Our customers run hospitals, laboratories and warehouses, where staff spend hours pushing loaded carts and lifting goods.
We want a self-driving wheeled robot with a mast and a gripper that takes over this work among people.

1. Volume: 100 robots a year.
2. Carts: move carts of up to 680 kg, which need about 270 N to start. Their handle is a level tube of 25 to 32 mm, 850 to 1,100 mm above the floor.
3. Lifting: raise and carry 100 kg, hung centrally under the same kind of tube, with the tube anywhere from 700 to 1,200 mm above the floor. Lifting speed 100 mm/s.
4. Driving: 1.5 m/s, straight sideways moves, and turning on the spot.
5. Size: at most 750 mm wide when driving straight ahead, 1,450 mm long and 1,950 mm tall.
6. Mass: at most 160 kg, unloaded.
7. Floors: hard, dry and indoor. All wheels must stay on the floor when one stands in a 20 mm dip.
8. Sight: see over carts 1,400 mm tall, and see the floor close in front and behind.
9. Energy: an 8-hour shift. Energy must be renewable by hand, without tools and without shutting the robot down.
10. Stability: no stop, including one from a power failure, may tip it over with the full load raised. A power failure may not drop the load or release it.
11. People: it must stop for people in its way. Gaps that close under power must leave fingers 25 mm (ISO 13854) or be guarded in another way.
12. Display: carry our 15.6 inch touch display, VESA 100, facing forward.
13. Making: we have machining, sheet metal, welding, painting, printing and assembly in house. Our suppliers cast, forge, extrude, mould and form plastics, cut gears and deliver drives and electronics.

---

**What 100 kg behind the wheels does**

1. The tube hangs behind the robot, so that it clears the turning wheels. It lies 152 mm behind the rear axle and tips with 100 × 9.81 × 0.152 = 149 N m. I plan on 120 kg for the robot, with its centre of mass about 0.42 m ahead of that axle. That holds it down with 494 N m.

2. Braking while reversing is the worst case. With the load at the lift's upper buffer, 100 mm above its working range, the common centre of mass lies 0.16 m ahead of the rear axle and about 0.89 m up. The front wheels lift at 9.81 × 0.16 / 0.89 = 1.8 m/s². The wheelbase is therefore 900 mm. At 700 mm the same sum gives 1.2 m/s², too close to a normal stop of 1 m/s².

3. The two battery packs stand at the front as counterweight. There they also lift out ahead of the screen, wherever the lift stands.

**Four wheels that push, steer and stay down**

4. Two driven wheels with two castors would carry about 628 N on the driven pair at the rear, and less whenever the cart's force unloads it. In that case a friction of 0.4 gives less than 251 N, too little for the 270 N a cart needs. Four driven wheels pull 471 N. Each also steers, which gives sideways travel.

5. Each wheel has a 0.7 N m motor, a 6:1 planetary set and a 58:22 spur pair, 15.8:1 in all. That gives 10 N m after losses, so four wheels push 4 × 10 / 0.0825 = 485 N. At the 25 N m peak the planetary set sees 9.5 N m against its rated 12.

6. A loaded rear wheel carries about 890 N. Turning it on the spot takes at most 0.7 × 890 × 0.02 = 12 N m; the steering gives 20, and 40 peak. The servo stands beside the spindle and drives it through a spur pair, because the leg is only 65 mm thick. Slip rings let the wheel turn without end.

7. A rigid frame lifts a wheel over a dip. Wheel springs soft enough for 20 mm would let the loaded robot lean almost 3°, about 65 mm at the top of the lift. So each pair of wheels sits on a rocking leg, and a cross bar gives the body the mean angle of both legs. At ±5° a wheel can move 900 × sin 5° = 78 mm against its partner.

8. The load hangs 602 mm behind the rockers' axis, which puts 590 N m into levers of 95.5 mm: 6.2 kN on the bar's post. I keep the links 19.5 mm above the middle of the floor plate, so the 25 mm post sees only about 79 MPa at rest. Gas springs hold each leg level up to 1,200 × 0.1 = 120 N m, against swaying.

**A lift inside a slim mast**

9. The carriage and load weigh about 115 kg, 1,130 N. A belt on a 20 mm radius would need 23 N m and a large brake. A ball screw with 10 mm lead needs 1.8 N m. A 1.27 N m servo through a 2:1 belt gives 1,380 N at 100 mm/s.

10. Two brakes hold the load: 3.2 N m on the screw, and 1.3 N m in the motor, which the belt doubles.

11. The load pulls 497 mm behind the rails. Blocks 128 mm apart share that as 1.9 kN each, so two size 20 rails suffice: such blocks are rated at about 17 kN. They sit on milled seats of an extruded core.

12. The carriage reaches out through slots between two mast covers. Its steel ears are 8 mm thick there. The load twists each with 227 N m: 227,000 / (93 × 8² / 3) = 114 MPa shear, about 200 MPa equivalent, in S355. Aluminium 6061 would leave little margin.

**Holding a tube without holding a hand**

13. A sliding hook draws the tube against two jaws, whose lower lips carry the load. The gap runs from 22 to 82 mm, which suits tubes of 25 to 32. A self-locking screw keeps it shut without power.

14. The hook pulls with only 140 N, whatever the gap. At 34 mm, a tube of 25 mm still leaves a fingertip 34 − 25 = 9 mm, too much for the actuator's full 1,000 N.

15. At its lowest the lift leaves 86 mm between screen and deck: enough for a finger, too little for a hand. So the screen hangs on a hinge and tips up, and safety edges lie under the gripper's cheeks. Either stops the lift.

**Seeing, stopping and energy**

16. The level camera looks out at 1,565 mm, and a lidar above it looks all round. Two more cameras look down at the floor, and safety radars look out through the plastic band fore and aft.

17. The packs hold 2 × 48 × 20 = 1,920 Wh; at a mean draw of 230 W that is 8.3 hours. Either pack can feed the robot alone while the other is changed.

**Making 100 a year**

- Legs, spacers, wheel brackets and levers: milled aluminium. Volume doesn't repay casting tools.
- Floor, top and bulkhead plates: laser-cut, with drilled and tapped holes.
- Mast core and battery cases: own extrusions, since each keeps one section over its length.
- Gears: hobbed and hardened 42CrMo4. Spindles and shafts: turned.
- Decks, band, mast covers and screen housing: vacuum-formed ABS, with draft and rounded edges. The body shells are rolled from sheet.
- Head, collars, battery wells and cable covers: sintered nylon, which needs no draft.
- Battery ends: injection-moulded, with draft on walls and ribs.
- Tyres: polyurethane rubber, cast onto their hubs.
- Bought: motors, reducers, bearings, rails, ball screw, gas springs, drives, sensors, cells.

**Leads that must move**

- Wheel leads run down the hollow spindles from the slip rings.
- Leg leads pass the hollow pivots, where they only twist.
- Head leads rise in the mast core. Carriage leads run in an energy chain.

**Assembly and service**

1. Build each wheel module, then its steering block, and fit both into the leg.
2. Screw springs and spacers to the floor plate. Push in the legs, then add levers, cross bar and post.
3. Stand the mast, with its rails, screw and motor, on the plate. Add bulkhead, electronics tray and top plate.
4. Fit carriage plate, head ring, mast covers, sensors and head.
5. Fit shells, band and decks, then packs, gripper and screen.
6. Belt tension is set under the tray with the band off. A release button frees wheels and packs of a dead robot; another lowers the load.

**Check against the brief**

The model doesn't have four changes yet, and they hold up its release: floor cameras in the shells, longer spindles, a radar on each side and packs of more capacity. Lowering and driving with a raised load also need changes, unless the buyer takes their lower speeds.

- Carts: drive force met. The motors give 485 N, the wheels' grip about 471 N. A pull of 494 / 1.1 = 449 N at the highest handle would lift the front wheels, against 270 N needed.
- Lifting: load and height met, 100 kg with the tube at about 620 to 1,255 mm. Speed met in part: 100 mm/s upward, but only 30 mm/s downward once the tube is below about 835 mm. Full speed there needs guards between the deck and both screen and cheeks, unless the buyer, still to be asked, takes less.
- Speed: met in part. 1.5 m/s holds only within the radars' view. Sideways, with the lift raised over 550 mm, or over 200 mm with more than 20 kg, it is held to 0.3 m/s. Side radars must end the first limit; a raised load needs weaker wheel brakes or more weight in front, or the buyer's answer that 0.3 m/s will do. The raised screen also hides the floor from the front camera.
- Sideways travel and turning on the spot: met, with 20 N m of steering against 12.
- Width: met, 662 of 750 mm with the motors inward. A motor turned outward reaches 428 mm from the centre line.
- Length: met, 1,307 of 1,450 mm at worst, with hook open and motors pointing forward. Height: met, 1,750 of 1,950 mm.
- Mass: planned at 120 kg; a first sum of the pieces gives about 138, within the 160 allowed. To be weighed.
- Dip: travel met, 78 mm against 20. With full load, a front wheel in a dip keeps 192 − 120 / 0.9 = 59 N before the gas springs yield; springs of 1,700 N would leave it 192 − 170 / 0.9 = 3 N. That, and the lighter springs' smaller hold against swaying, are to be tested.
- Sight: over carts, met by the lidar all round and by the level camera ahead, at about 1,700 and 1,565 mm against 1,400. Floor close in front and behind: missed. The front camera sees it only with the screen low, and the gripper hides a strip of it behind. Both floor cameras must move down into the shells, front and rear; their places, their windows and what the wheels hide from them have to be worked out.
- Shift: not shown. 8.3 hours against 8 leave 4% on an estimated draw, with no reserve for ageing cells. The draw has to be measured, and the packs need more capacity. Pack change: met, without tools; the other pack gives 65 A, and the robot draws 63 A at most.
- Tipping: a controlled stop stays at 1 m/s². After a power failure the brakes could reach 2.1 m/s², above the 1.8 that lifts the front wheels; then only the rear pair brakes, at about half. To be tested. At 138 kg the limit rises to about 2.0. The 0.3 m/s held with a raised load can lift the centre of mass only 0.3² / 19.6 = 0.005 m; tipping over takes 0.014 m. With the lift under 200 mm, where 1.5 m/s is allowed, the front wheels lift at 9.81 × 0.16 / 0.61 = 2.6 m/s²; the brakes' real torque has to be measured against that.
- Load held without power: met. Either brake holds alone, with 3.2 or 2.6 N m on the screw against 1.8, and the gripper's screw locks itself.
- Fingers: 25 mm met at mast and head, also with the screen tipped fully up. Hung 12 mm nearer, its top edge would come within about 15 mm of the mast; here it leaves 15 + 12 = 27 mm. At the lift's upper buffer it would still come within 2 + 12 = 14 mm of the head. The safety controller therefore ends the lift at 640 mm, 100 mm short of that buffer, where the tipped screen stays about 40 mm under the head's brow. A pack on its way out passes the screen at only 14 mm, so the lift stands still while packs are changed. Deck and jaws rely on sensing and limited force; to be tested. So is the hook's hold on carts with 140 N. The steered wheels' cable covers sweep past 11 mm under the legs, without a guard: missed. Spindles at least 24 mm longer must raise the legs, so that the spindles' screw heads, now 1 mm under them, leave room too: 1 + 24 = 25 mm. They must be checked for bending, and the sighting blocks taken off once the wheels are set.
- Stopping for people: ahead and behind, to be tested. A braked 680 kg cart pushes with about 290 N at up to 1.1 m. With about 25 N m from the robot's own mass, that leaves the rear wheels (120 × 9.81 × 0.48 − 290 × 1.1 − 25) / 0.9 = 245 N. Their grip and the front motors allow only (0.4 × 245 + 2 × 10 / 0.0825) / 800 = 0.43 m/s². The radars' stop field therefore reaches 1.5² / (2 × 0.43) = 2.6 m plus the reaction way, out of the 4 m that they see. Carts hide the rear radar, so the robot only pulls them. Sideways: missed. Each side needs a radar too; a place from which the legs and the turning wheels don't hide people has to be worked out.
- Display: met, VESA 100.

design.py (build123d, millimetres) builds the pieces and their assembly, and ends with product, the parts list, where each made piece names the folder of its shop programs. Its other words: bodies: what moves as one, the first standing still; joins: how the copies of a body hold; joints: a tree, each at 0 in the pose drawn; stops: copies that meet at the end of a range; loops: pins that close a linkage; couples: gears, screws, belts and cables; followers: pushed along until they touch; rolls: how it runs on the floor; cables: drawn only; order: each copy with the way it comes from, and how far; show: about six seconds of the product at work; along: threaded on before the wire is fixed; bends: pressed aside as the other moves; yearly: how many are made in a year; spec: the ratings, loads, sizes and flows of such a product; drives: what moves each axis; tools: tool points with their payload. Part 1 of 6:

FILE: design.py
"""Proxie: a cart-moving robot with four steered wheels, a lift spine, a gripper and a sensor head. Its front is toward -y."""

import math
from functools import cache

from build123d import *


# ---- Threads and fits
PITCH = {3: 0.5, 4: 0.7, 5: 0.8, 6: 1, 8: 1.25, 10: 1.5, 12: 1.75}
CORE = {3: 2.5, 4: 3.3, 5: 4.2, 6: 5, 8: 6.8, 10: 8.5, 12: 10.5}
CLEAR = {3: 3.4, 4: 4.5, 5: 5.5, 6: 6.6, 8: 9, 10: 11}
CAP_HEAD = {3: 5.5, 4: 7, 5: 8.5, 6: 10, 8: 13}
BEARINGS = {"688": (8, 16, 5, 10.6), "6002": (15, 32, 9, 20.4), "6004": (20, 42, 12, 27), "6005": (25, 47, 12, 32), "7202": (15, 35, 11, 21)}  # bore, outside, width, inner ring
LEAD_IN, SLIP, PRESS, GLUE, SEAM = 0.5, 0.04, 0.02, 0.15, 0.4
BACKLASH, DOWEL_PLAY, KEY_PLAY, BOND_PLAY = 0.08, 0.1, 0.1, 0.03

# ---- Wheel, along its axle from the tyre's middle outward; x runs fore and aft, y up
TRACK, WHEELBASE = 600, 900
BODY_Y = -80  # the middle of the body and the legs, and the rockers' axis
TYRE_D, TYRE_W, TYRE_EDGE, RIM_D = 165, 56, 12, 135
AXLE_Z = TYRE_D / 2
WEB_IN, WEB_OUT, AXLE_D = 8, 23, 19
HUB = [(-TYRE_W / 2, RIM_D), (TYRE_W / 2, 0)], [(-TYRE_W / 2, 125), (WEB_IN, AXLE_D), (WEB_OUT, 125)]  # from there on that diameter: outside, inside
HUB_POCKETS, HUB_POCKET_PCD, HUB_POCKET_D, HUB_POCKET_DEPTH = 6, 82, 38, 12
WHEEL_MODULE, WHEEL_TEETH, PINION_TEETH, PLANETARY = 1, 58, 22, 6  # 15.8 to 1 in all
GEAR_IN, GEAR_OUT = -28, -16
PLATE_BACK, PLATE_FACE, CASE_FLOOR, CASE_RIM, CASE_R = -42, -31, -29, -14, 56
AXLE = [(-37.8, 15), (-28.8, 19), (GEAR_IN, WHEEL_MODULE * (WHEEL_TEETH + 2)), (GEAR_OUT, 26), (CASE_RIM, 20), (-2.5, AXLE_D - SLIP), (WEB_OUT - 0.5, 0)]
AXLE_SLEEVE = [(CASE_RIM + BEARINGS["6004"][2], 25), (WEB_IN - 3, 36), (WEB_IN, 0)], [(CASE_RIM + BEARINGS["6004"][2], AXLE_D)]  # the seal's land, and the flange that the hub is clamped to
AXLE_KEY, AXLE_KEY_AT = (6, 6, 14), (WEB_IN + WEB_OUT - 0.5) / 2  # DIN 6885 B
WHEEL_CENTRES, MOTOR_ANGLE = WHEEL_MODULE * (WHEEL_TEETH + PINION_TEETH) / 2, 210  # the motor lies 20 under the axle
GEAR_ROOM_D, PINION_ROOM_D, COVER_T, COVER_PCD = 64, 28, 4, 100
COVER_ANGLES = (30, 120, 175, 245, 300)
GEAR_COVER = [(CASE_RIM - 1.5, GEAR_ROOM_D - SLIP), (CASE_RIM, 2 * CASE_R), (CASE_RIM + COVER_T, 50), (WEB_IN - 3.5, 0)], [(CASE_RIM - 1.5, 42), (-2, 35), (3.5, 28)]
CAP, CAP_THREAD = [(0, 34), (5, 0)], 18  # the end washer, and the depth of its screw's thread
YOKE_LOW, YOKE_TOP, YOKE_W, YOKE_IN, YOKE_OUT, YOKE_HEEL, YOKE_R, HEEL_R = 84.5, 99.5, 70, -53, 31, 66.5, 20, 10
CABLE_WAY_W, CABLE_WAY_DEPTH = 13, 12
SHELF_T, SHELF_IN, SHELF_X, SHELF_SCREW_X = 12, -91, (-48, 32), (-24, 24)
GUARD = [(-53.4, YOKE_HEEL), (-53.4, YOKE_TOP), (-70, 102.5), (-101, 91), (-107, 85), (-107, 38), (-91.4, 38), (-91.4, YOKE_HEEL)]  # the black cable cover, seen from the front
GUARD_X, GUARD_WALL, GUARD_SCREWS = (-46, 14), 2, [(8, -84), (-40, -60)]

# ---- Wheel motor, along its axis from the bracket inward
MOTOR_D, MOTOR_FRONT, MOTOR_BACK, STATOR_D, ROTOR_D, ROTOR_SEAT = 70, 16, 49, 54, 36, 18
STACK = (21, 37)
MOTOR_HOUSING = [(MOTOR_FRONT, MOTOR_D), (28, 67), (MOTOR_BACK, 0)], [(MOTOR_FRONT, STATOR_D), (STACK[1], 52), (43, 16), (48, 13)]
ROTOR_SHAFT = [(13, 8), (18, 10), (STACK[0] - 2, 22), (STACK[0], ROTOR_SEAT - 0.06), (STACK[1], 10), (42.8, 8), (65, 0)]
SUN_STUB, REDUCER_PILOT, OUTPUT_D, OUTPUT_KEY = 5, 26, 10, (3, 3, 10)
ROTOR_HOLES = [(ROTOR_SHAFT[0][0], SUN_STUB), (24, 0), (ROTOR_SHAFT[-1][0] - 2, 4.1)]  # for the sun gear and the magnet
TIE_PCD, TIE_ANGLE, BRAKE_PCD, BRAKE_D, BRAKE_BACK, BRAKE_FLAT = 61, 20, 36, 42, 62, 3.5
END_CAP = [(MOTOR_BACK + 0.5, 46), (64.5, 30), (76, 0)], [(MOTOR_BACK + 0.5, BRAKE_D + 0.2), (BRAKE_BACK, 26), (74, 0)]
GLAND_AT, GLAND_H, SIGNAL_AT, SIGNAL_H, MOTOR_LEAD, SIGNAL_LEAD = 38, 24, 69.5, 22, 5, 4
ENCODER_AT, ENCODER_FLAT = 66, 8.5  # the brake's lead passes the flat

# ---- Steering, upward from the yoke's top; y points to the leg's middle
STEER_Z = AXLE_Z + YOKE_TOP
STEER_MODULE, STEER_TEETH, SERVO_TEETH = 1.25, 37, 33  # with a 53 to 1 head, 59 to 1 in all
STEER_CENTRES = STEER_MODULE * (STEER_TEETH + SERVO_TEETH) / 2
FLANGE_D, FLANGE_T, FLANGE_PCD, SPINDLE_PILOT, SPINDLE_BORE = 60, 8, 49, 24, 12
LOWER_BEARING, UPPER_BEARING, STEER_FACE = 18, 74, (52, 72)
SPINDLE = [(-2.5, SPINDLE_PILOT - SLIP), (0, FLANGE_D), (FLANGE_T, 31), (LOWER_BEARING, 25), (29.5, 20), (94, 18), (102, 0)], [(-2.5, SPINDLE_BORE)]
SPINDLE_THREAD = (94, 84.5)  # M20 x 1
SPINDLE_KEY, SERVO_KEY, SERVO_SHAFT, SERVO_PILOT, SERVO_PCD, SERVO_D = (6, 4, 28), (4, 4, 25), 12, 26, 40, 52
SPINDLE_NOTCH, SPINDLE_TOP = (4, 97), SPINDLE[0][-1][0]  # wide, from: it drives the encoder's ring and the slip ring
STEER_GEAR = [(LOWER_BEARING + 12, 31), (STEER_FACE[0], STEER_MODULE * (STEER_TEETH + 2)), (STEER_FACE[1], 26), (UPPER_BEARING, 0)], [(LOWER_BEARING + 12, 20)]
SERVO_PINION = [(STEER_FACE[0] - 0.5, STEER_MODULE * (SERVO_TEETH + 2)), (STEER_FACE[1] + 0.5, 20), (80, 0)], [(STEER_FACE[0] - 0.5, SERVO_SHAFT)]  # bonded with retaining compound, which also beds its key (DIN 6885, h9 in JS9)
PINION_WASHER, SERVO_ROOM_LOW = (5.3, 15, 1.2), 46.5  # ISO 7093, M5
BLOCK_W, BLOCK_Y, BLOCK_LOW, BLOCK_TOP, LID_TOP, STEER_ROOM_D, SERVO_ROOM_D = 54, (-31, 84), 15, 77, 89, 50, 46
LID_SCREWS = [(s * 21, y) for s in (-1, 1) for y in (-24, 74)]
BLOCK_SCREWS = [(-25.5, 44), (38, 26), (74, 26), (74, 48)]
RING_EARS, ENCODER_TOP = [(21, -13), (-21, 13)], 104
ZERO_BLOCK, ZERO_SCREWS = (24, 8, 6, 29), [(-6.5, 22), (6.5, 22)]  # wide, thick, from, to

# ---- Leg and rocker, from the leg's inner face outward; x runs fore and aft, y up from the pivot
PIVOT_Z, ROCK = 314, 5
LEG_X, LEG_T, LEG_COVER_T, LEG_L, LEG_H, LEG_R, LEG_DROP, LEG_EDGE = 266, 63, 2, WHEELBASE + 96, 234, 50, 1, 1.5
LEG_WALL, LEG_RIM, LEG_PAD, NOTCH_TOP, POCKET_R = 7, 5, 14, 219, 10.5
LEG_PANEL, LEG_PANEL_T = ((160, WHEELBASE / 2 - 95), (-98, 96)), 3.5  # where the wall is thinner
LEG_COVER_SCREWS = [(s * x, y) for s in (-1, 1) for xs, y in (((62, 186, 310, 434), 107), ((62, 186, 310), -109), ((LEG_L / 2 - 9,), 10)) for x in xs]
LEG_DRIVES = [(s * 108, y) for y in (56, -60) for s in (-1, 1)]
PIVOT_FLANGE_D, PIVOT_PCD, PIVOT_PILOT, PIVOT_D, PIVOT_BORE, PIVOT_KEY = 88, 70, 52, 40, 25, (12, 8, 32)  # DIN 6885 B
SPACER_IN, SPACER_OUT, SPACER_L, SPACER_H, SPACER_R = -76, -2, 284, 222, 45
SPACER_WALL, SPACER_BOSS = 5, (20, 23)
SPACER_SCREW_AT, SPACER_SCREW_X, SPACER_DOWEL_X = -61, (-80, 0, 80), (-66, 66)
TAPER_D, CONE_W, CUP_W, CUP_SEATS = 68, 19, 14.5, (-58.5, -31)  # tapered roller bearing 32008
SEAL_W, GREASE_RING_T = 8, 0.5  # shaft seal DIN 3760 52 x 68 x 8 outside, a sheet steel ring inside
LEVER_OUT, LEVER_T, LEVER_HUB_T, LEVER_ARM, LEVER_WING, LEVER_HUB_R, LEVER_EYE_R = CUP_SEATS[0] - CONE_W - GREASE_RING_T, 20, PIVOT_KEY[2], 95.5, 80, 34, 13  # the arm brings the links down to the floor plate
PIVOT_END = LEVER_OUT - LEVER_HUB_T - 12
PIVOT_SHAFT = [(PIVOT_END, PIVOT_D), (CUP_SEATS[1] + CONE_W, PIVOT_PILOT - DOWEL_PLAY), (LEG_PAD, PIVOT_FLANGE_D), (LEG_PAD + 8, 0)], [(PIVOT_END, PIVOT_BORE), (-5, 34)]
PIVOT_THREAD = (PIVOT_END, PIVOT_END + 14)  # M40 x 1.5
BUFFER_D, BUFFER_H, BUFFER_Y = 20, 15, 60
SPRING_D, SPRING_BODY, SPRING_ROD_D, SPRING_STROKE, SPRING_Y = 19, 68, 8, 38, 100  # gas spring ISO 11901-3; its preload holds a leg level against 120 N m
TAPPET_HEAD, LEVER_TIP = 4, (SPRING_Y + 9, 11)  # a hardened screw head meets each spring; the arms' reach, and their depth there
LINK_X, LINK_Z, BAR_Y, BAR_T, BAR_END_R, BAR_MID_R = 158, PIVOT_Z - LEVER_ARM, 188, 28, 11, 23
BALL_W, ROD_END_REACH, LINK_D = 12, 28, 13  # rod end SA8T/K
BAR_Z, FORK_W, FORK_DEPTH, FORK_PIN = LINK_Z - BAR_T / 2, BALL_W + 0.1, 16, 8  # the links pull in the bar's middle plane
LEVER_FORK_DEPTH, LEVER_FORK_L, LEVER_EAR = 20, 66, 8  # its bolt closes it on the ball
LEVER_FORK_FACE = LINK_X - LEG_X - FORK_W / 2 - LEVER_EAR
LEVER_BOLT, HINGE_SCREW = (FORK_PIN, 25, 6, 11, 13, 5.5), (6, 4, 5, 9, 10, 4.5)  # shoulder, thread and head, each across and long; ISO 7379
POST_PCD, POST_PIN, POST_FLANGE, BUSH_D, BUSH_L, BUSH_FLANGE, BAR_FLOAT = 44, 25, (63, 8), 28, 10, (35, 1.5), 0.8  # the float takes up the floor plate's thickness tolerance

# ---- Chassis and body
FLOOR_TOP, FLOOR_T, TOP_UNDER, TOP_T = PIVOT_Z - SPACER_H / 2, 8, PIVOT_Z + SPACER_H / 2, 6
PLATE_TOP = TOP_UNDER + TOP_T
BAR_POST = [(-FLOOR_T - POST_FLANGE[1], POST_FLANGE[0]), (-FLOOR_T, POST_PIN - 0.05), (BAR_Z + BAR_T + BUSH_FLANGE[1] + BAR_FLOAT - FLOOR_TOP, 0)]  # its flange lies under the floor plate, and the bar's lower bush on it
BODY_HALF_W, BODY_HALF_L, BODY_END_R = 237, 400, 190  # an oval of four arcs
BODY_FLAT = 4  # straight between the rolled arcs
BAND_Z, SHELL_Z, DECK_Z, DECK_POST = 181, 261, TOP_UNDER + 1, 17
SHELL_T, BAND_T, DECK_T, BAND_R, DECK_R, DRAFT = 3, 2.95, 3.15, 16, 17, 3
DECK_TOP = PLATE_TOP + DECK_POST + DECK_T
SHELL_END, SPACER_GAP = SPACER_L / 2 - 28, 1
RIB_W, RIB_DEPTH, RIB_ANGLE, RIB_SIDE_ANGLE, RIB_SCREW = 12, 21, 35, 15, 15
LIGHT_W, LIGHT_H, LIGHT_Z, LIGHT_BOARD, LIGHT_SCREW_X, LIGHT_DEPTH = 105, 11, 305, (140, 22), 57, 22
BAND_POSTS = [(s * x, y) for s in (-1, 1) for x, y in ((100, -400), (140, -100), (150, 130))]
DECK_POSTS = [(0, -445), *((s * x, y) for x, y in ((185, -225), (150, 25), (150, 95), (55, 278)) for s in (-1, 1))]
BULKHEAD_W, BULKHEAD_T, BULKHEAD_CORE = 286, 10, [(s * 14, z) for s in (-1, 1) for z in (290, 400)]
BULKHEAD_SCREW_X = (-130, -85, 85, 130)
FLOOR_WINDOWS = [(0, 40, 100, 120), (0, 250, 150, 36), (0, -393, 176, 60), *((s * 82, y, w, l) for s in (-1, 1) for y, w, l in ((-301, 132, 80), (-189, 132, 80), (-88, 76, 56)))]  # x, y, wide, long; the plate is whole from the mast foot to the bar's post
TOP_WINDOWS = [(0, 165, 100, 80), (-112, 150, 44, 72), (110, 160, 56, 72), (0, -411, 130, 40), *((s * 90, 245, 56, 36) for s in (-1, 1)), *((s * 62, -90, 100, 44) for s in (-1, 1))]
TRAY_Z, TRAY_T, TRAY_FRONT, TRAY_POSTS = 266, 3, 100, [(s * x, y) for s in (-1, 1) for x, y in ((180, 114), (45, 288))]
VENT_W, VENT_Z, VENT_ANGLES, SCANNER_SLOT = 5, (352, 406), range(4, 30, 4), (140, 22, 316)
DECK_BUTTONS = POWER_BUTTON, RELEASE_BUTTON, LOWERING_BUTTON = (-168, 130), (168, 130), (173, 90)  # in the rear deck
INLETS = [(x, y) for x in range(-60, 61, 20) for y in (228, 248)]

# ---- Batteries
PACK_W, PACK_L, PACK_R, PACK_WALL, PACK_X, PACK_Y = 150, 210, 10, 2.6, 82, -245  # ahead of the screen, so that they come out wherever the lift stands
PACK_KEY_R = 25  # one corner is rounder than the rest, so that a pack enters its well one way only
WELL_PLAY, BAY_WALL, CAP_PLAY, CAP_GAP, CELLS_INSET = 1.2, 5, 1.1, 0.4, 6.5  # a side: the extruded case varies by 1.1 over its length, the sintered wells by 0.6
DOCK_FLOOR, DOCK_H, DOCK_EARS, GUIDE_SKIRT, GUIDE_CORNER = 14, 30, [(s * 120, PACK_Y + t * (PACK_L / 2 + 11)) for s in (-1, 1) for t in (-1, 1)], 64, 18
PACK_Z = FLOOR_TOP + DOCK_FLOOR
PACK_BASE_H, PACK_LID_H, CELLS_H, CAP_T, CAP_LAND, CAP_ROOT_R = 20, 18, 196, 3, 4, 0.8
HANDLE_WELL, HANDLE_WELL_X, HANDLE_SCREWS = (74, 144, 8), 21, [(0, -25), (0, 25)]
BAIL_D, BAIL_W, BAIL_REACH, BAIL_AXIS, BAIL_PLATE_T = 8, 124, 50, -6, 5  # raised, it leaves 116 x 50 for the hand
PACK_SCREWS = [(s * 57, t * 87) for s in (-1, 1) for t in (-1, 1)]
PLUG, PLUG_SCREW_X, PLUG_NOSE = (60, 22), 37, 12
PLUG_PINS, PLUG_INSERT, PLUG_INSERT_X = [(-20, 6), (-8, 6), (3, 4)], (12, 8), 17  # place and diameter of plus, minus and the charging pin; the signal insert
LATCH_X, LATCH_Z, LATCH_THROW = 45, 405, 8

# ---- Mast, about its own axis
MAST_Y, MAST_R, MAST_T, MAST_GAP = 60, 103, 2.55, 11.6  # place and depth
RING_Z, HEAD_Z, HEAD_TOP, POST_TOP, HEIGHT = 1413, 1437, 1586, 1702, 1750
MAST_ROWS = [(PLATE_TOP, 84.5, 2.6), (1310, 77, 2.6), (1322, 77.5, 2.59), (1334, 78.5, 2.56), (1344, 81, 2.49), (1354, 85, 2.38), (1364, 91, 2.24), (1373, 97, 2.11), (1378, 101, 2.04), (1384, MAST_R, 2), (RING_Z - SEAM, MAST_R, 2)]  # height, half width, fullness
COLLAR_H, COLLAR_EARS, LUG_R, LUG_ANGLE, LUG_H = 14, [(s * 97, 22) for s in (-1, 1)], 91, 25, 18
RAIL_FACE, RAIL_X, SCREW_Y, CORE_FRONT, CHANNEL = -35, 40, -52, -94, (27, -86)
CORE_HALF, CORE_LIP, RAIL_STEP = 68, 4, 2.5  # the rails' seats are milled that deep, which leaves a shoulder for each
CORE_SIDE = [(24, CORE_FRONT), (46, -83), (62, -60), (CORE_HALF, -38), (CORE_HALF, -9), (CORE_HALF - CORE_LIP, -9), (CORE_HALF - CORE_LIP, RAIL_FACE + RAIL_STEP), (CHANNEL[0], RAIL_FACE + RAIL_STEP), CHANNEL]
CORE_VOID = [(31, -43), (55, -43), (58.3, -58.2), (43.3, -79.9), (31, -77)]
CORE_PORTS, CORE_WAYS, CORE_WAY_D = [(s * x, y) for s in (-1, 1) for x, y in ((55, -46), (37, -77))], [(-45, -60), (45, -60)], 16
FOOT_W, FOOT_SLOT, FOOT_UNDER, FOOT_TOP, FOOT_DECK, FOOT_REAR = 160, 126, 232, 263, -5, 100
FOOT_DOWELS, CORE_DOWELS = [(71.5, -4), (71.5, 34)], [(-41, -39), (33, -39)]  # the core fits one way only
NUT_ROOM = (38, 6)  # for the socket that sets the thrust bearings' locknut
FOOT_SCREWS = [(s * 71.5, y) for s in (-1, 1) for y in (-80, -20, 66)]
RETAINER_W, RETAINER_T, RETAINER_SCREWS = 50, 4, [(s * 18, SCREW_Y + t * 18) for s in (-1, 1) for t in (-1, 1)]
BELT_PITCH, BELT_W, BELT_Z, BIG_PULLEY, SMALL_PULLEY, BELT_CENTRES = 5, 15, 211, 40, 20, 124  # 400-5M-15
LIFT_MOTOR_Y = SCREW_Y + BELT_CENTRES
MOTOR_PLATE_T, MOTOR_PLATE_SCREWS, LIFT_PILOT, LIFT_PCD = 8, [(s * 71.5, y) for s in (-1, 1) for y in (46, 90)], 50, 70  # servo frame 60
RAIL_Z, RAIL_L, RAIL_PITCH, RAIL_H, RAIL_W = 450, 960, 60, 17.5, 20  # size 20 profile rail
RAIL_HOLES = [RAIL_Z + RAIL_PITCH * (k + 0.5) for k in range(RAIL_L // RAIL_PITCH)]
RUNNER_W, RUNNER_H, RUNNER_L, RUNNER_STEEL, RUNNER_HOLES, RUNNER_Z = 44, 30, 77.5, 50.5, (32, 36), (494, 622)  # a steel body between plastic end caps
LIFT_RANGE, LEAD = (0, 740), 10
CARRIAGE_T, CARRIAGE_LOW, ARM_LOW, ARM_TOP = 10, 460, 555, 660
NECK_T, NECK_X, NECK_R, CARRIAGE_WINDOW_W, CARRIAGE_WINDOWS = 8, (67, MAST_R + 7), 5, 30, ((476, 536), (592, 646))  # the ears are thinner where they pass between the mast covers, and each neck runs out in a radius
BRUSH_Y, BRUSH_BACK, BRISTLES = (15, 20), 3, 1.6  # inside the cover, so that its bristles have room to lie over
NUT_Z, NUT_BLOCK_H, NUT_BLOCK_SCREWS, NUT_SCREWS = 543, 40, [(s * 9, z) for s in (-1, 1) for z in (552, 574)], [(s * 16.6, SCREW_Y + t * 16.6) for s in (-1, 1) for t in (-1, 1)]  # DIN 69051 flange
NUT_BORE, END_BUFFER_H, STOP_T, STOP_NOSE, STOP_BAR_H = 36.6, 13, 16, 24, 30  # the stop bar bears on the core well below its screws
LIMIT_AHEAD = 5  # a rail block's steel reaches each limit switch that far before the buffer
LIMITS = [(-18, z + travel + s * (RUNNER_STEEL / 2 - LIMIT_AHEAD)) for s, z, travel in zip((-1, 1), RUNNER_Z, LIFT_RANGE)]
STOP_TOP = CARRIAGE_LOW + LIFT_RANGE[0] - END_BUFFER_H
LIMIT_LEAD = (CORE_HALF + 2, MAST_Y - 27)  # clipped along the core
CHAIN_X, CHAIN_Y, CHAIN_Z = 38, 30, 572
RING_SEAM = (1, 6)  # the step under the bright ring: deep, high
RING_D, RING_STEP, LIFT_BRAKE_Z, LIFT_BRAKE_D, LIFT_BRAKE_PCD = 204, 3, 1425, 71, 63

# ---- Carriage, gripper and screen
FINGER_ROOM = 25  # ISO 13854: what the carriage leaves to the mast's flare and the head
CHEEK_X, CHEEK_T, CHEEK_Y, TENON = MAST_R + FINGER_ROOM, 12, (-74, 500), 4  # the jaws' pads lie 13 behind the circle that a rear wheel's motor sweeps
CHEEK_WEB, CHEEK_RIM, CHEEK_NOSE, EDGE_H = 3, 16, -40, 12  # a safety edge lies under each cheek
ARM_Z = (ARM_LOW + ARM_TOP) / 2
EAR_TOP, EAR_SCREW_Z = RING_Z - FINGER_ROOM - LIFT_RANGE[1], (-32, 0, 32)
BACK_PLATE_Y, BACK_PLATE_T, GUIDE_Y = CHEEK_Y[1] - 148, 10, CHEEK_Y[1] - 45
ACTUATOR_Y = BACK_PLATE_Y + BACK_PLATE_T
CHEEK_SCREWS = [(y, t * 36) for y in (BACK_PLATE_Y + BACK_PLATE_T / 2, GUIDE_Y + 11, CHEEK_Y[1] - 11) for t in (-1, 1)]
SCREEN_HINGE, SCREEN_STOP, SCREEN_SENSOR, SCREEN_TIP = (0, ARM_TOP - CHEEK_RIM / 2), (-54, ARM_Z), (-66, ARM_LOW + CHEEK_RIM / 2), 12  # 20 N under its lower edge tip the screen up, by that angle at most
BRACKET_END, BRACKET_LOW, BRACKET_GAP, HINGE_PLAY = SCREEN_HINGE[0] + 10, SCREEN_SENSOR[1] - 4, 0.5, 0.2  # the bracket's flanks just cover both sensors
RAM_Z, ROD_X, ROD_D, ROD_BUSH_D, ROD_L, GRIP = 580, 40, 16, 20, 150, 60
HANDLE_Z, JAW_X, JAW_W, JAW_MOUTH, JAW_LIP, JAW_BACK, JAW_REACH, PAD_T = 622, 100, 36, 36, 14, 8, (36, 26), 3  # for cart handles of 25 to 32
HOOK_Y, HOOK_T, HOOK_BASE, FINGER_W, HOOK_TOP, BAR_SENSOR_X = CHEEK_Y[1] + JAW_REACH[0], 28, (112, 32), 44, 648, 42
KNOB_D, KNOB_HUB, KNOB_H, KNOB_STUD = 40, (14, 12), 25, 40  # star knob DIN 6336: unscrewed, it frees the hook
ACTUATOR_SCREWS = [(s * 15, z) for s in (-1, 1) for z in (567, 632)]
GRIP_BOARD, GRIP_BOARD_AT, GRIP_BOARD_HOLES, BOARD_POST, GRIP_CABLE_Z = (80, 60), (70, 626), (72, 52), 8, 598
HOOD_H, HOOD_T, HOOD_FRONT, HOOD_SCREWS, CARRIAGE_STOP = 14, 5, BACK_PLATE_Y - 4, [(s * (CHEEK_X + CHEEK_T / 2), BACK_PLATE_Y + y) for s in (-1, 1) for y in (28, 90)], (-66, BACK_PLATE_Y + 78)
SCREEN_W, SCREEN_H, SCREEN_R, SCREEN_Z, SCREEN_T = 388, 244, 38, 659, 3.3
SCREEN_BACK, SCREEN_DEPTH, BRACKET_T, VESA = -96, 30, 3, 100  # VESA 100; tipped fully up, the screen leaves 27 to the mast
EYE_D, EYE_RING, EYE_X = 130, 8, 82

# ---- Head, about the mast's axis
HEAD_D, HEAD_WALL, POST_D, LIDAR_D, LIDAR_Z = 206, 2.5, 92, 78, 1677
WINDOW_W, WINDOW_H, WINDOW_Z, WINDOW_T = 112, 20, 1565, 1.5
CAMERA, CAMERA_SCREW_X, LENS_X = (124, 29, 26), 47.5, (-45, -9, 10, 45)
BROW_W, BROW_TOP, BROW_NOSE, BROW_CORNER, LOOK_DOWN, DOWN_CAMERA = 132, 1532, -116, -108, 60, (-90, 1482)
SCOOP_BACK, SCOOP_LOW, SCOOP_FALL = -70, 1463, 25
PANEL_W, PANEL_Z, PANEL_R, PANEL_SEAM = 137, (1443, 1581), 12, (1, 0.8)  # the seam round the cameras' panel: wide, deep
FRAME_T, FRAME_TOP, FRAME_X, FRAME_Y, FRAME_FOOT, WEB_Y = 3, 1582, 72, 44, 95, -48
FRAME_SCREWS = [(s * 87, t * 13) for s in (-1, 1) for t in (-1, 1)]
POST_SCREWS = [(s * 39, t * 14) for s in (-1, 1) for t in (-1, 1)]
CAMERA_BRACKET_SCREWS, LEAD_DROP = [(s * 48, -31) for s in (-1, 1)], 6
HEAD_SCREWS = [(s * 54, -14) for s in (-1, 1)]
LIDAR_POST = [(FRAME_TOP, POST_D), (POST_TOP, 0)], [(FRAME_TOP, 74), (LIDAR_Z - 6, 20), (LIDAR_Z, LIDAR_D + 0.4)]
LIDAR_PCD, HEAD_STOP_Z, STOP_HOLE = 50, 1558, 22.4  # IEC 60947-5-1 hole

# ---- Bought electronics: wide, long, high, and the screws' size
UNITS = {"Leg drive": (50, 84, 26, 3), "Lift drive": (58, 104, 30, 4), "Converter": (58, 104, 24, 4), "Gateway": (58, 104, 22, 4), "Network switch": (70, 116, 26, 4), "Safety controller": (90, 116, 45, 4),
         "Radio": (46, 84, 20, 3), "Inertial unit": (36, 60, 16, 3), "Braking resistor": (60, 165, 30, 4), "Precharge resistor": (20, 50, 16, 3), "Contactor": (38, 66, 50, 4),
         "Brake chopper": (58, 84, 28, 4), "Release battery": (58, 84, 28, 4), "Release relay": (40, 84, 28, 4), "Carriage module": (58, 84, 28, 4), "Grip resistor": (20, 50, 16, 3)}
COMPUTER, COMPUTER_AT, COMPUTER_HOLES = (110, 110, 66), (-100, 160), 90
POWER_BOARD, POWER_BOARD_AT, POWER_BOARD_HOLES = (110, 110), (100, 160), 100
FUSES = [(x, 17) for x in range(-40, 41, 16)]  # for the two converters, the two legs, the lift and the chopper
FAN_W, FAN_HOLES, FANS_AT, SCANNER_AT = 50, 40, [(-56, 244), (56, 244)], (0, 280)
ANTENNA, ANTENNA_Y = (90, 18, 1), 190  # stuck under the rear deck, over a window of the top plate
RADAR, RADAR_SCREWS, RADAR_REACH = (76, 26, 52), [(-28, 0), (28, 0)], 368  # they look out through the band


# ---- Places and features that many pieces share

def polar(r, angle, centre=(0, 0)):
    return centre[0] + r * math.cos(math.radians(angle)), centre[1] + r * math.sin(math.radians(angle))


def circle_of(pcd, count, start=0, centre=(0, 0)):
    return [polar(pcd / 2, start + k * 360 / count, centre) for k in range(count)]


def corners(w, h, centre=(0, 0)):
    return [(centre[0] + s * w / 2, centre[1] + t * h / 2) for s in (-1, 1) for t in (-1, 1)]


def level(z):
    return Plane.XY.offset(z)


def across(y):
    """The plane at that y, with x to the right and z up; its normal is -y."""
    return Plane.XZ.offset(-y)


def on(way, at, points):
    """Places on the face that looks that way; each point gives the two other coordinates."""
    k = "XYZ".index(way[1])
    out = [(1 if way[0] == "+" else -1) * (i == k) for i in range(3)]
    return [Plane(origin=(*p[:k], at, *p[k:]), z_dir=out).location for p in points]


def each(frames, places):
    return [frame * place for frame in frames for place in places]


def stepped(outside, inside=(), edge=LEAD_IN):
    """Half the section (r, z) of a round piece, from its steps; its outer corners are chamfered."""
    def side(steps, end):
        return [(d / 2, z) for (start, d), stop in zip(steps, [s[0] for s in steps[1:]] + [end]) for z in (start, stop)]
    end = outside[-1][0]
    points = side(outside[:-1], end) + side(inside or [(outside[0][0], 0)], end)[::-1]
    section = []
    for a, p, b in zip(points[-1:] + points, points, points[1:] + points[:1]):
        size = min(edge, 0.4 * math.dist(a, p), 0.4 * math.dist(p, b))
        if size and p[0] and (p[0] - a[0]) * (b[1] - p[1]) > (p[1] - a[1]) * (b[0] - p[0]):
            section += [tuple(u + (v - u) * size / math.dist(p, q) for u, v in zip(p, q)) for q in (a, b)]
        else:
            section.append(p)
    return section


def revolved(section):
    with BuildPart() as round_piece:
        with BuildSketch(Plane.XZ):
            Polygon(*section, align=None)
        revolve(axis=Axis.Z)
    return round_piece.part


def turn(outside, inside=(), edge=LEAD_IN, at=(Pos(),), mode=Mode.ADD):
    shape = revolved(stepped(outside, inside, edge))
    with Locations(*at):
        add(shape, mode=mode)


def block(x, y, z, r=0, mode=Mode.ADD):
    """A box between those bounds, with its upright edges rounded."""
    with BuildSketch(level(z[0])) as plan:
        with Locations((sum(x) / 2, sum(y) / 2)):
            RectangleRounded(x[1] - x[0], y[1] - y[0], r) if r else Rectangle(x[1] - x[0], y[1] - y[0])
    extrude(plan.sketch, z[1] - z[0], mode=mode)


def tapered(w, l, r, z, draft=1, mode=Mode.ADD):
    """A block that narrows by that draft from its first height to its second."""
    plan = Face(Wire.make_rect(w, l))
    plan = level(z[0]) * (plan.fillet_2d(r, plan.vertices()) if r else plan)
    less = 2 * abs(z[1] - z[0]) * math.tan(math.radians(draft))
    end = Face(Wire.make_rect(w - less, l - less))
    end = level(z[1]) * (end.fillet_2d(r - less / 2, end.vertices()) if r else end)
    add(Solid.make_loft([plan.outer_wire(), end.outer_wire()], ruled=True), mode=mode)


def about(size, middle=0):
    return middle - size / 2, middle + size / 2


def sink(places, wall):
    """Takes out the round hollow whose wall runs through those points (r, depth)."""
    tool = revolved([(0, 0), *((r, -depth) for r, depth in wall), *([(0, -wall[-1][1])] if wall[-1][0] else [])])
    with Locations(*places):
        add(tool, mode=Mode.SUBTRACT)


def drill(places, d, depth):
    sink(places, [(d / 2, 0), (d / 2, depth)])


def seat(places, *steps):
    """A bore with a lead-in, and further steps (diameter, depth) below it."""
    depths = [LEAD_IN, *(depth for _, depth in steps)]
    sink(places, [(steps[0][0] / 2 + LEAD_IN, 0), *((d / 2, z) for (d, end), start in zip(steps, depths) for z in (start, end))])


def tap(places, m, depth):
    """A blind thread, drilled two pitches deeper."""
    floor = depth + 2 * PITCH[m]
    sink(places, [(m / 2, 0), (m / 2, depth), (CORE[m] / 2, depth), (CORE[m] / 2, floor), (0, floor + CORE[m] / 2 * math.tan(math.radians(20)))])


def counterbore(places, m, depth, head=None):
    r = CAP_HEAD[m] / 2 + 0.5
    sink(places, [(r, 0), (r, head or m + 0.5), (CLEAR[m] / 2, head or m + 0.5), (CLEAR[m] / 2, depth)])


def countersink(places, m, depth):
    sink(places, [(1.12 * m, 0), (CLEAR[m] / 2, 1.12 * m - CLEAR[m] / 2), (CLEAR[m] / 2, depth)])


def key_depth(key):
    return 0.6 * key[1]


def key_outline(key, z, x):
    with BuildSketch(Plane.YZ.offset(x)) as outline:
        with Locations((0, z)):
            SlotOverall(key[2], key[0], rotation=90)
    return outline.sketch


def key_seat(d, key, z, mode=Mode.SUBTRACT):
    """The slot for a parallel key in a shaft, on its +x side; added, it is the key itself."""
    extrude(key_outline(key, z, d / 2 - key_depth(key)), key[1], mode=mode)


def square_key_seat(key):
    """The slot for a key with square ends, which bears over its hub's whole width."""
    return *key[:2], key[2] + key[0]


def keyway_reach(d, key):
    return round(d / 2 - key_depth(key) + key[1] + 0.3, 1)


def keyway(d, key, z):
    block((0, keyway_reach(d, key)), about(key[0]), z, mode=Mode.SUBTRACT)


def cut_teeth(module, count, z):
    """Involute gaps of 20 degrees, with a tooth on +x."""
    pitch_r = module * count / 2
    base, root, tip = pitch_r * math.cos(math.radians(20)), pitch_r - 1.25 * module, pitch_r + 1.1 * module
    def involute(r):
        a = math.acos(min(base / r, 1))
        return math.degrees(math.tan(a) - a)
    def half_gap(r):
        return 90 / count + math.degrees(BACKLASH / 2 / pitch_r) + involute(r) - involute(pitch_r)
    radii = (max(base, root + 0.3 * module), pitch_r, tip)
    left, right = ([polar(r, s * half_gap(r)) for r in radii] for s in (1, -1))
    foot = half_gap(radii[0]) - math.degrees(0.2 * module / root)
    with BuildSketch(level(z[0])) as gap:
        with BuildLine():
            Polyline(left[0], polar(root, foot), polar(root, -foot), right[0])
            ThreePointArc(*left)
            ThreePointArc(*right)
            Line(left[2], right[2])
        make_face()
    cutter = extrude(gap.sketch, z[1] - z[0], dir=(0, 0, 1), mode=Mode.PRIVATE)
    with PolarLocations(0, count, 180 / count):
        add(cutter, mode=Mode.SUBTRACT)


def mesh_turn(towards, gear_turn, gear_teeth, pinion_teeth):
    """How far a pinion that lies in that direction from its gear is turned, to mesh with it."""
    return towards + 180 + (180 + (towards - gear_turn) * gear_teeth) / pinion_teeth


def milled_out(region, r=POCKET_R):
    """The region with the round corners that a cutter leaves."""
    with BuildSketch() as pocket:
        add(region)
        offset(amount=-r)
        offset(amount=r)
    return pocket.sketch


def strip(points, t, plane, width):
    """Sheet bent along a middle line, with an inner radius of its thickness."""
    with BuildSketch(plane) as section:
        with BuildLine():
            FilletPolyline(*points, radius=1.5 * t)
        trace(line_width=t)
    extrude(section.sketch, width / 2, both=True)


@cache
def oval_arcs():
    """Radius and centre of the body's side arcs, the angle at which they end, and the centre of the end arcs."""
    end_y, reach = BODY_HALF_L - BODY_END_R, BODY_HALF_W - BODY_END_R
    between = (reach**2 + end_y**2 - BODY_FLAT**2) / (2 * reach)
    centre_x = reach - between
    return between + BODY_END_R, centre_x, math.degrees(math.atan2(end_y, -centre_x) - math.atan2(BODY_FLAT, between)), end_y


def oval(inset=0):
    """The body's plan, that far inside its skin."""
    side_r, centre_x, angle, end_y = oval_arcs()
    a, b = polar(side_r - inset, angle, (centre_x, 0)), polar(BODY_END_R - inset, angle, (0, end_y))
    with BuildSketch() as plan:
        with BuildLine():
            for s in (1, -1):
                ThreePointArc((s * a[0], -s * a[1]), (s * (BODY_HALF_W - inset), 0), (s * a[0], s * a[1]))
                Line((s * a[0], s * a[1]), (s * b[0], s * b[1]))
                ThreePointArc((s * b[0], s * b[1]), (0, s * (BODY_HALF_L - inset)), (-s * b[0], s * b[1]))
                Line((-s * b[0], s * b[1]), (-s * a[0], s * a[1]))
        make_face()
    return plan.sketch


def screen_plan(inset=0):
    with BuildSketch() as plan:
        RectangleRounded(SCREEN_W - 2 * inset, SCREEN_H - 2 * inset, SCREEN_R - inset)
    return plan.sketch


@cache
def pan(plan, height, edge_r, wall=0, past=0):
    """A dish with its rim on z = 0 and its rounded floor at that height; with a wall, the room inside it. Its sides draw a little thinner."""
    side = max(wall - 0.15, 0)
    with BuildPart() as dish:
        add(Solid.extrude_taper(level(-past) * plan(side - past * math.tan(math.radians(DRAFT))).face(), (0, 0, height - wall + past), DRAFT))
        fillet(dish.edges().group_by(Axis.Z)[-1], edge_r - wall)
    return dish.part


def mast_outline(z, half, n, inset=0, slope=0, seam=0):
    """Half of the mast's section, that far inside its skin, closed along y = seam."""
    a, b, lean = half - inset * math.hypot(1, slope), MAST_R - inset, 0.06 * (n - 2)
    points = []
    for k in range(25):
        c, s = polar(1, 2 + k * 176 / 24 + 2 * math.sin(k * math.pi / 12))
        r = (abs(c) ** n + s**n) ** (-1 / n)
        x, y = (r * c, b * r * s) if 0 < k < 24 else (math.copysign((1 - (seam / b) ** n) ** (1 / n), c), seam)
        points.append(Vector((a - lean * y) * x, y, z - PLATE_TOP))
    return Wire([Edge.make_spline(points), Edge.make_line(points[-1], points[0])])


def mast_outlines(inset=0, past=0, seam=0):
    rows = [(MAST_ROWS[0][0] - past, *MAST_ROWS[0][1:]), *MAST_ROWS[1:-1], (MAST_ROWS[-1][0] + past, *MAST_ROWS[-1][1:])]
    near = [(rows[max(k - 1, 0)], rows[min(k + 1, len(rows) - 1)]) for k in range(len(rows))]
    return [mast_outline(*row, inset, (b[1] - a[1]) / (b[0] - a[0]), seam) for row, (a, b) in zip(rows, near)]


@cache
def mast_body(inset=0, past=0, seam=0):
    """Half of the mast from the top plate up: a long taper, the flare of its sides, and the round top."""
    return Solid.make_loft(mast_outlines(inset, past, seam), ruled=True)


# ---- Frames: left front, left rear, right front, right rear; then left, right

CORNERS = [(s, t) for s in (-1, 1) for t in (-1, 1)]
BODY = Pos(0, BODY_Y)
SPINDLES = [BODY * Pos(s * TRACK / 2, t * WHEELBASE / 2, STEER_Z) * Rot(0, 0, 90 - 90 * s) for s, t in CORNERS]
BLOCKS = [BODY * Pos(s * TRACK / 2, t * WHEELBASE / 2, STEER_Z) * Rot(0, 0, 90 + 90 * t) for s, t in CORNERS]
SERVOS = [at * Pos(0, STEER_CENTRES) * Rot(0, 0, mesh_turn(90, 90 + 90 * s * t, STEER_TEETH, SERVO_TEETH)) for at, (s, t) in zip(BLOCKS, CORNERS)]
AXLES = [at * Plane.YZ.location * Pos(0, -YOKE_TOP) for at in SPINDLES]
MOTOR_AT = polar(WHEEL_CENTRES, MOTOR_ANGLE)
MOTORS = [at * Pos(*MOTOR_AT, PLATE_BACK) * Rot(0, 180, 0) for at in AXLES]
PINIONS = [at * Pos(*MOTOR_AT) * Rot(0, 0, mesh_turn(MOTOR_ANGLE, 0, WHEEL_TEETH, PINION_TEETH)) for at in AXLES]
LEGS = [Pos(0, BODY_Y, PIVOT_Z) * Rot(0, 0, a) * Plane.YZ.offset(LEG_X).location for a in (180, 0)]
LINKS = [Pos(s * LINK_X, BODY_Y, LINK_Z) * Rot(-90, 0, 0) for s in (-1, 1)]
PACKS = [Pos(s * PACK_X, PACK_Y, PACK_Z) for s in (-1, 1)]
LATCHES = [Pos(s * LATCH_X, PACK_Y - PACK_L / 2, LATCH_Z) for s in (-1, 1)]
MAST = Pos(0, MAST_Y)
HALVES = [MAST, MAST * Rot(0, 0, 180)]
CHEEKS = [Plane(origin=(s * CHEEK_X, 0, ARM_Z), x_dir=(0, 1, 0), z_dir=(s, 0, 0)).location for s in (-1, 1)]
SCREEN = Pos(0, SCREEN_BACK - SCREEN_DEPTH, SCREEN_Z) * Rot(-90, 0, 0)
RADARS = [BODY * Rot(0, 0, a) * Pos(0, RADAR_REACH, FLOOR_TOP) for a in (180, 0)]
LIGHT = BODY * Pos(0, LIGHT_DEPTH - BODY_HALF_L, LIGHT_Z) * Rot(90, 0, 0)
GRIP_BOARD_FRAME = Pos(GRIP_BOARD_AT[0], ACTUATOR_Y, GRIP_BOARD_AT[1]) * Rot(-90, 0, 0)
LEVEL_CAMERA = Pos(0, WEB_Y - CAMERA[2], WINDOW_Z) * Rot(90, 0, 0)
TILTED_CAMERA = Pos(0, *DOWN_CAMERA) * Rot(90 + LOOK_DOWN, 0, 0)
BULKHEAD_Y = MAST_Y + CORE_FRONT
UNITS_AT = {
    "Leg drive": each(LEGS, [Pos(x, y, LEG_PAD) * Rot(0, 0, 90) for x, y in LEG_DRIVES]),
    "Lift drive": [Pos(114, BULKHEAD_Y, 368) * Rot(-90, 0, 0)],
    "Converter": [Pos(-114, BULKHEAD_Y, z) * Rot(-90, 0, 0) for z in (368, 261)],
    "Gateway": [Pos(114, BULKHEAD_Y, 261) * Rot(-90, 0, 0)],
    "Brake chopper": [Pos(-114, BULKHEAD_Y - BULKHEAD_T, 368) * Rot(90, 0, 0)],
    "Release battery": [Pos(114, BULKHEAD_Y - BULKHEAD_T, 368) * Rot(90, 0, 0)],
    "Release relay": [Pos(114, BULKHEAD_Y - BULKHEAD_T, 261) * Rot(90, 0, 0)],
    "Carriage module": [Pos(-90, ACTUATOR_Y, ARM_Z) * Rot(-90, 0, 0)],
    "Grip resistor": [Pos(-42, ACTUATOR_Y, 625) * Rot(-90, 0, 0)],
    "Network switch": [Pos(-115, 150, TOP_UNDER) * Rot(0, 180, 0)],
    "Safety controller": [Pos(110, 160, TOP_UNDER) * Rot(0, 180, 0)],
    "Radio": [Pos(0, 240, TOP_UNDER) * Rot(0, 180, 90)],
    "Inertial unit": [Pos(0, BODY_Y, FLOOR_TOP) * Rot(0, 0, 90)],
    "Braking resistor": [Pos(-114, 82, FLOOR_TOP)],
    "Precharge resistor": [Pos(116, 108, FLOOR_TOP) * Rot(0, 0, 90)],
    "Contactor": [Pos(116, y, FLOOR_TOP) * Rot(0, 0, 90) for y in (35, 75)],
}


def unit_holes(kind):
    return [(0, t * (UNITS[kind][1] / 2 - 6)) for t in (-1, 1)]


def unit_screws(kind, z=0):
    return each(UNITS_AT[kind], on("+Z", z, unit_holes(kind)))


def plan_of(places):
    return [(at.position.X, at.position.Y) for at in places]


def rib_frames():
    """On the inside of the shells, x pointing out: four on the front shell, then four on the rear."""
    side_r, centre_x, _, end_y = oval_arcs()
    rear = [Pos(0, end_y) * Rot(0, 0, 90 + s * RIB_ANGLE) * Pos(BODY_END_R - SHELL_T, 0) for s in (-1, 1)]
    rear += [Pos(s * centre_x, 0) * Rot(0, 0, 90 - s * (90 - RIB_SIDE_ANGLE)) * Pos(side_r - SHELL_T, 0) for s in (-1, 1)]
    return each([BODY * Rot(0, 0, 180), BODY], rear)


RIBS = rib_frames()
RIB_TOPS = each(RIBS, [Pos(-RIB_SCREW, 0, TOP_UNDER)])
LUGS = [MAST * Rot(0, 0, a + s * LUG_ANGLE) for a in (0, 180) for s in (-1, 1)]


# ---- Wheel module

@cache
def make_tyre():
    with BuildPart() as tyre:
        turn([(-TYRE_W / 2, TYRE_D), (TYRE_W / 2, 0)], [(-TYRE_W / 2, RIM_D - 2 * LEAD_IN)], edge=0)
        turn(HUB[0], mode=Mode.SUBTRACT)
        fillet(tyre.edges().filter_by(GeomType.CIRCLE).group_by(SortBy.RADIUS)[-1], TYRE_EDGE)
    return tyre.part


@cache
def make_wheel_hub():
    with BuildPart() as hub:
        turn(*HUB)
        drill(on("-Z", WEB_IN, circle_of(HUB_POCKET_PCD, HUB_POCKETS, 30)), HUB_POCKET_D, HUB_POCKET_DEPTH)
        keyway(AXLE_D, AXLE_KEY, (WEB_IN, WEB_OUT))
    return hub.part


@cache
def make_axle_gear():
    with BuildPart() as axle:
        turn(AXLE)
        cut_teeth(WHEEL_MODULE, WHEEL_TEETH, (GEAR_IN, GEAR_OUT))
        key_seat(AXLE_D, square_key_seat(AXLE_KEY), AXLE_KEY_AT)
        tap(on("+Z", AXLE[-1][0], [(0, 0)]), 8, CAP_THREAD)
    return axle.part


@cache
def make_axle_sleeve():
    """The hub screw clamps hub, sleeve and the bearing's ring against the gear."""
    with BuildPart() as sleeve:
        turn(*AXLE_SLEEVE, edge=0.3)
    return sleeve.part


WHEEL_PINION = [(GEAR_IN - 0.5, WHEEL_MODULE * (PINION_TEETH + 2)), (GEAR_OUT, 0)], [(GEAR_IN - 0.5, OUTPUT_D)]

@cache
def make_wheel_pinion():
    with BuildPart() as pinion:
        turn(*WHEEL_PINION)
        cut_teeth(WHEEL_MODULE, PINION_TEETH, (GEAR_IN - 0.5, GEAR_OUT))
        keyway(OUTPUT_D, OUTPUT_KEY, (GEAR_IN - 0.5, GEAR_OUT))
    return pinion.part


@cache
def make_end_washer():
    with BuildPart() as washer:
        turn(CAP)
        countersink(on("+Z", CAP[-1][0], [(0, 0)]), 8, CAP[-1][0])
    return washer.part


COVER_SCREWS = [polar(COVER_PCD / 2, a) for a in COVER_ANGLES]
SHELF_SCREWS = [(x, YOKE_HEEL - SHELF_T / 2) for x in SHELF_SCREW_X]


@cache
def make_gear_cover():
    with BuildPart() as cover:
        turn(*GEAR_COVER)
        drill(on("+Z", CASE_RIM + COVER_T, COVER_SCREWS), CLEAR[4], COVER_T)
    return cover.part


@cache
def make_wheel_bracket():
    with BuildPart() as bracket:
        with BuildSketch(level(PLATE_BACK)):
            Polygon((-YOKE_W / 2, YOKE_LOW), (-YOKE_W / 2, YOKE_HEEL), (-70, 10), (-70, -CASE_R - 1), (CASE_R + 1, -CASE_R - 1), (CASE_R + 1, 28), (YOKE_W / 2, YOKE_HEEL), (YOKE_W / 2, YOKE_LOW), align=None)
            fillet(vertices().group_by(Axis.Y)[0].sort_by(Axis.X)[0], MOTOR_D / 2)
            fillet(vertices().group_by(Axis.X)[-1].sort_by(Axis.Y)[0], CASE_R)
            fillet([v for v in vertices() if 5 < v.Y < YOKE_LOW - 1], 20)
        extrude(amount=PLATE_FACE - PLATE_BACK)
        turn([(PLATE_FACE, 2 * CASE_R), (CASE_RIM, 0)], edge=0)
        block(about(YOKE_W), (YOKE_LOW, YOKE_TOP), (YOKE_IN, YOKE_OUT))
        block(about(YOKE_W), (YOKE_HEEL, YOKE_LOW), (YOKE_IN, PLATE_BACK))
        fillet(bracket.edges().filter_by(Axis.Y).group_by(Axis.Z)[-1], YOKE_R)
        fillet(bracket.edges().filter_by(Axis.X).group_by(Axis.Y)[-1].sort_by(Axis.Z)[0], HEEL_R)
        seat(on("+Z", CASE_RIM, [(0, 0)]), (GEAR_ROOM_D, CASE_RIM - CASE_FLOOR))
        drill(on("+Z", CASE_RIM, [MOTOR_AT]), PINION_ROOM_D, CASE_RIM - CASE_FLOOR)
        seat(on("+Z", CASE_FLOOR, [(0, 0)]), (32, 9), (26, 10))
        drill(on("+Z", CASE_FLOOR, [MOTOR_AT]), REDUCER_PILOT, CASE_FLOOR - PLATE_BACK)
        tap(on("+Z", CASE_RIM, COVER_SCREWS), 4, 10)
        tap(on("-Z", PLATE_BACK, circle_of(TIE_PCD, 4, -TIE_ANGLE, MOTOR_AT)), 3, 7)
        counterbore(on("+Z", PLATE_FACE, SHELF_SCREWS), 5, PLATE_FACE - PLATE_BACK)
        seat(on("+Y", YOKE_TOP, [(0, 0)]), (SPINDLE_PILOT, 3))
        drill(on("+Y", YOKE_TOP, circle_of(FLANGE_PCD, 6)), 5, YOKE_TOP - YOKE_LOW)
        with BuildSketch(across(YOKE_TOP)):
            SlotCenterToCenter(2 * -YOKE_IN, CABLE_WAY_W, rotation=90)
            split(bisect_by=Plane.XZ)
            Circle(CABLE_WAY_W / 2)
        extrude(amount=CABLE_WAY_DEPTH, mode=Mode.SUBTRACT)
    return bracket.part


@cache
def make_cable_shelf():
    with BuildPart() as shelf:
        with BuildSketch(across(YOKE_HEEL)):
            Polygon(*((x, z) for x, z in ((SHELF_X[0], SHELF_IN), (SHELF_X[1], SHELF_IN), (SHELF_X[1], PLATE_BACK), (SHELF_X[0], PLATE_BACK))), align=None)
            fillet(vertices().group_by(Axis.Y)[0], 6)
            with Locations((MOTOR_AT[0], SHELF_IN)):
                SlotCenterToCenter(2 * (PLATE_BACK - GLAND_AT - SHELF_IN), 10, rotation=90, mode=Mode.SUBTRACT)  # open, so that the motor's lead is laid in
        extrude(amount=SHELF_T)
        drill(on("+Y", YOKE_HEEL, GUARD_SCREWS), CLEAR[4], SHELF_T)
        tap(on("+Z", PLATE_BACK, SHELF_SCREWS), 5, 12.5)
    return shelf.part


@cache
def make_cable_cover():
    with BuildPart() as cover:
        with BuildSketch(Plane.ZY.offset(-GUARD_X[1])) as side:
            Polygon(*GUARD, align=None)
        extrude(amount=GUARD_X[1] - GUARD_X[0], dir=(-1, 0, 0))
        with BuildSketch(Plane.ZY.offset(GUARD_WALL - GUARD_X[1])):
            add(side.sketch_local)
            offset(amount=-GUARD_WALL, kind=Kind.INTERSECTION)
            Polygon((GUARD[0][0] - GUARD_WALL, 80), (GUARD[0][0] - GUARD_WALL, 30), (GUARD[-2][0] + GUARD_WALL, 30), (GUARD[-2][0] + GUARD_WALL, 80), align=None)
            Polygon((GUARD[-2][0] - GUARD_WALL, 80), (GUARD[-3][0] + GUARD_WALL, 80), (GUARD[-3][0] + GUARD_WALL, 30), (GUARD[-2][0] - GUARD_WALL, 30), align=None)
        extrude(amount=GUARD_X[1] - GUARD_X[0] - 2 * GUARD_WALL, dir=(-1, 0, 0), mode=Mode.SUBTRACT)
        block(about(CABLE_WAY_W), (YOKE_HEEL, YOKE_TOP - GUARD_WALL), (GUARD[0][0] - 2 * GUARD_WALL, GUARD[0][0]), mode=Mode.SUBTRACT)
        turn([(-16, 10), (0, 0)], edge=0, at=on("-Y", YOKE_HEEL, GUARD_SCREWS))
        drill(on("-Y", YOKE_HEEL, GUARD_SCREWS), 3.3, 13)
    return cover.part


@cache
def make_motor_housing():
    with BuildPart() as housing:
        turn(*MOTOR_HOUSING)
        drill(on("+Z", MOTOR_BACK, circle_of(TIE_PCD, 4, TIE_ANGLE)), CLEAR[3], MOTOR_BACK - MOTOR_FRONT)
        drill(on("+Z", MOTOR_BACK, circle_of(BRAKE_PCD, 3, 30)), 3, 6)
        drill(on("+Y", MOTOR_D / 2, [(0, GLAND_AT)]), 12, 12)  # M12 x 1.5 for the gland
    return housing.part


@cache
def make_rotor_shaft():
    """Austenitic, so that it doesn't short the magnet in its end."""
    with BuildPart() as shaft:
        turn(ROTOR_SHAFT, ROTOR_HOLES, edge=0.3)
        block((BRAKE_FLAT, 5), about(8), (MOTOR_BACK, ROTOR_SHAFT[-1][0]), mode=Mode.SUBTRACT)
    return shaft.part


@cache
def make_end_cap():
    with BuildPart() as cap:
        turn(*END_CAP)
        drill(on("+Z", END_CAP[0][1][0], circle_of(BRAKE_PCD, 3, 30)), CLEAR[3], 3)
        drill(on("+Y", END_CAP[0][1][1] / 2, [(0, SIGNAL_AT)]), 8, 6)  # M8 x 1 for the gland
    return cap.part
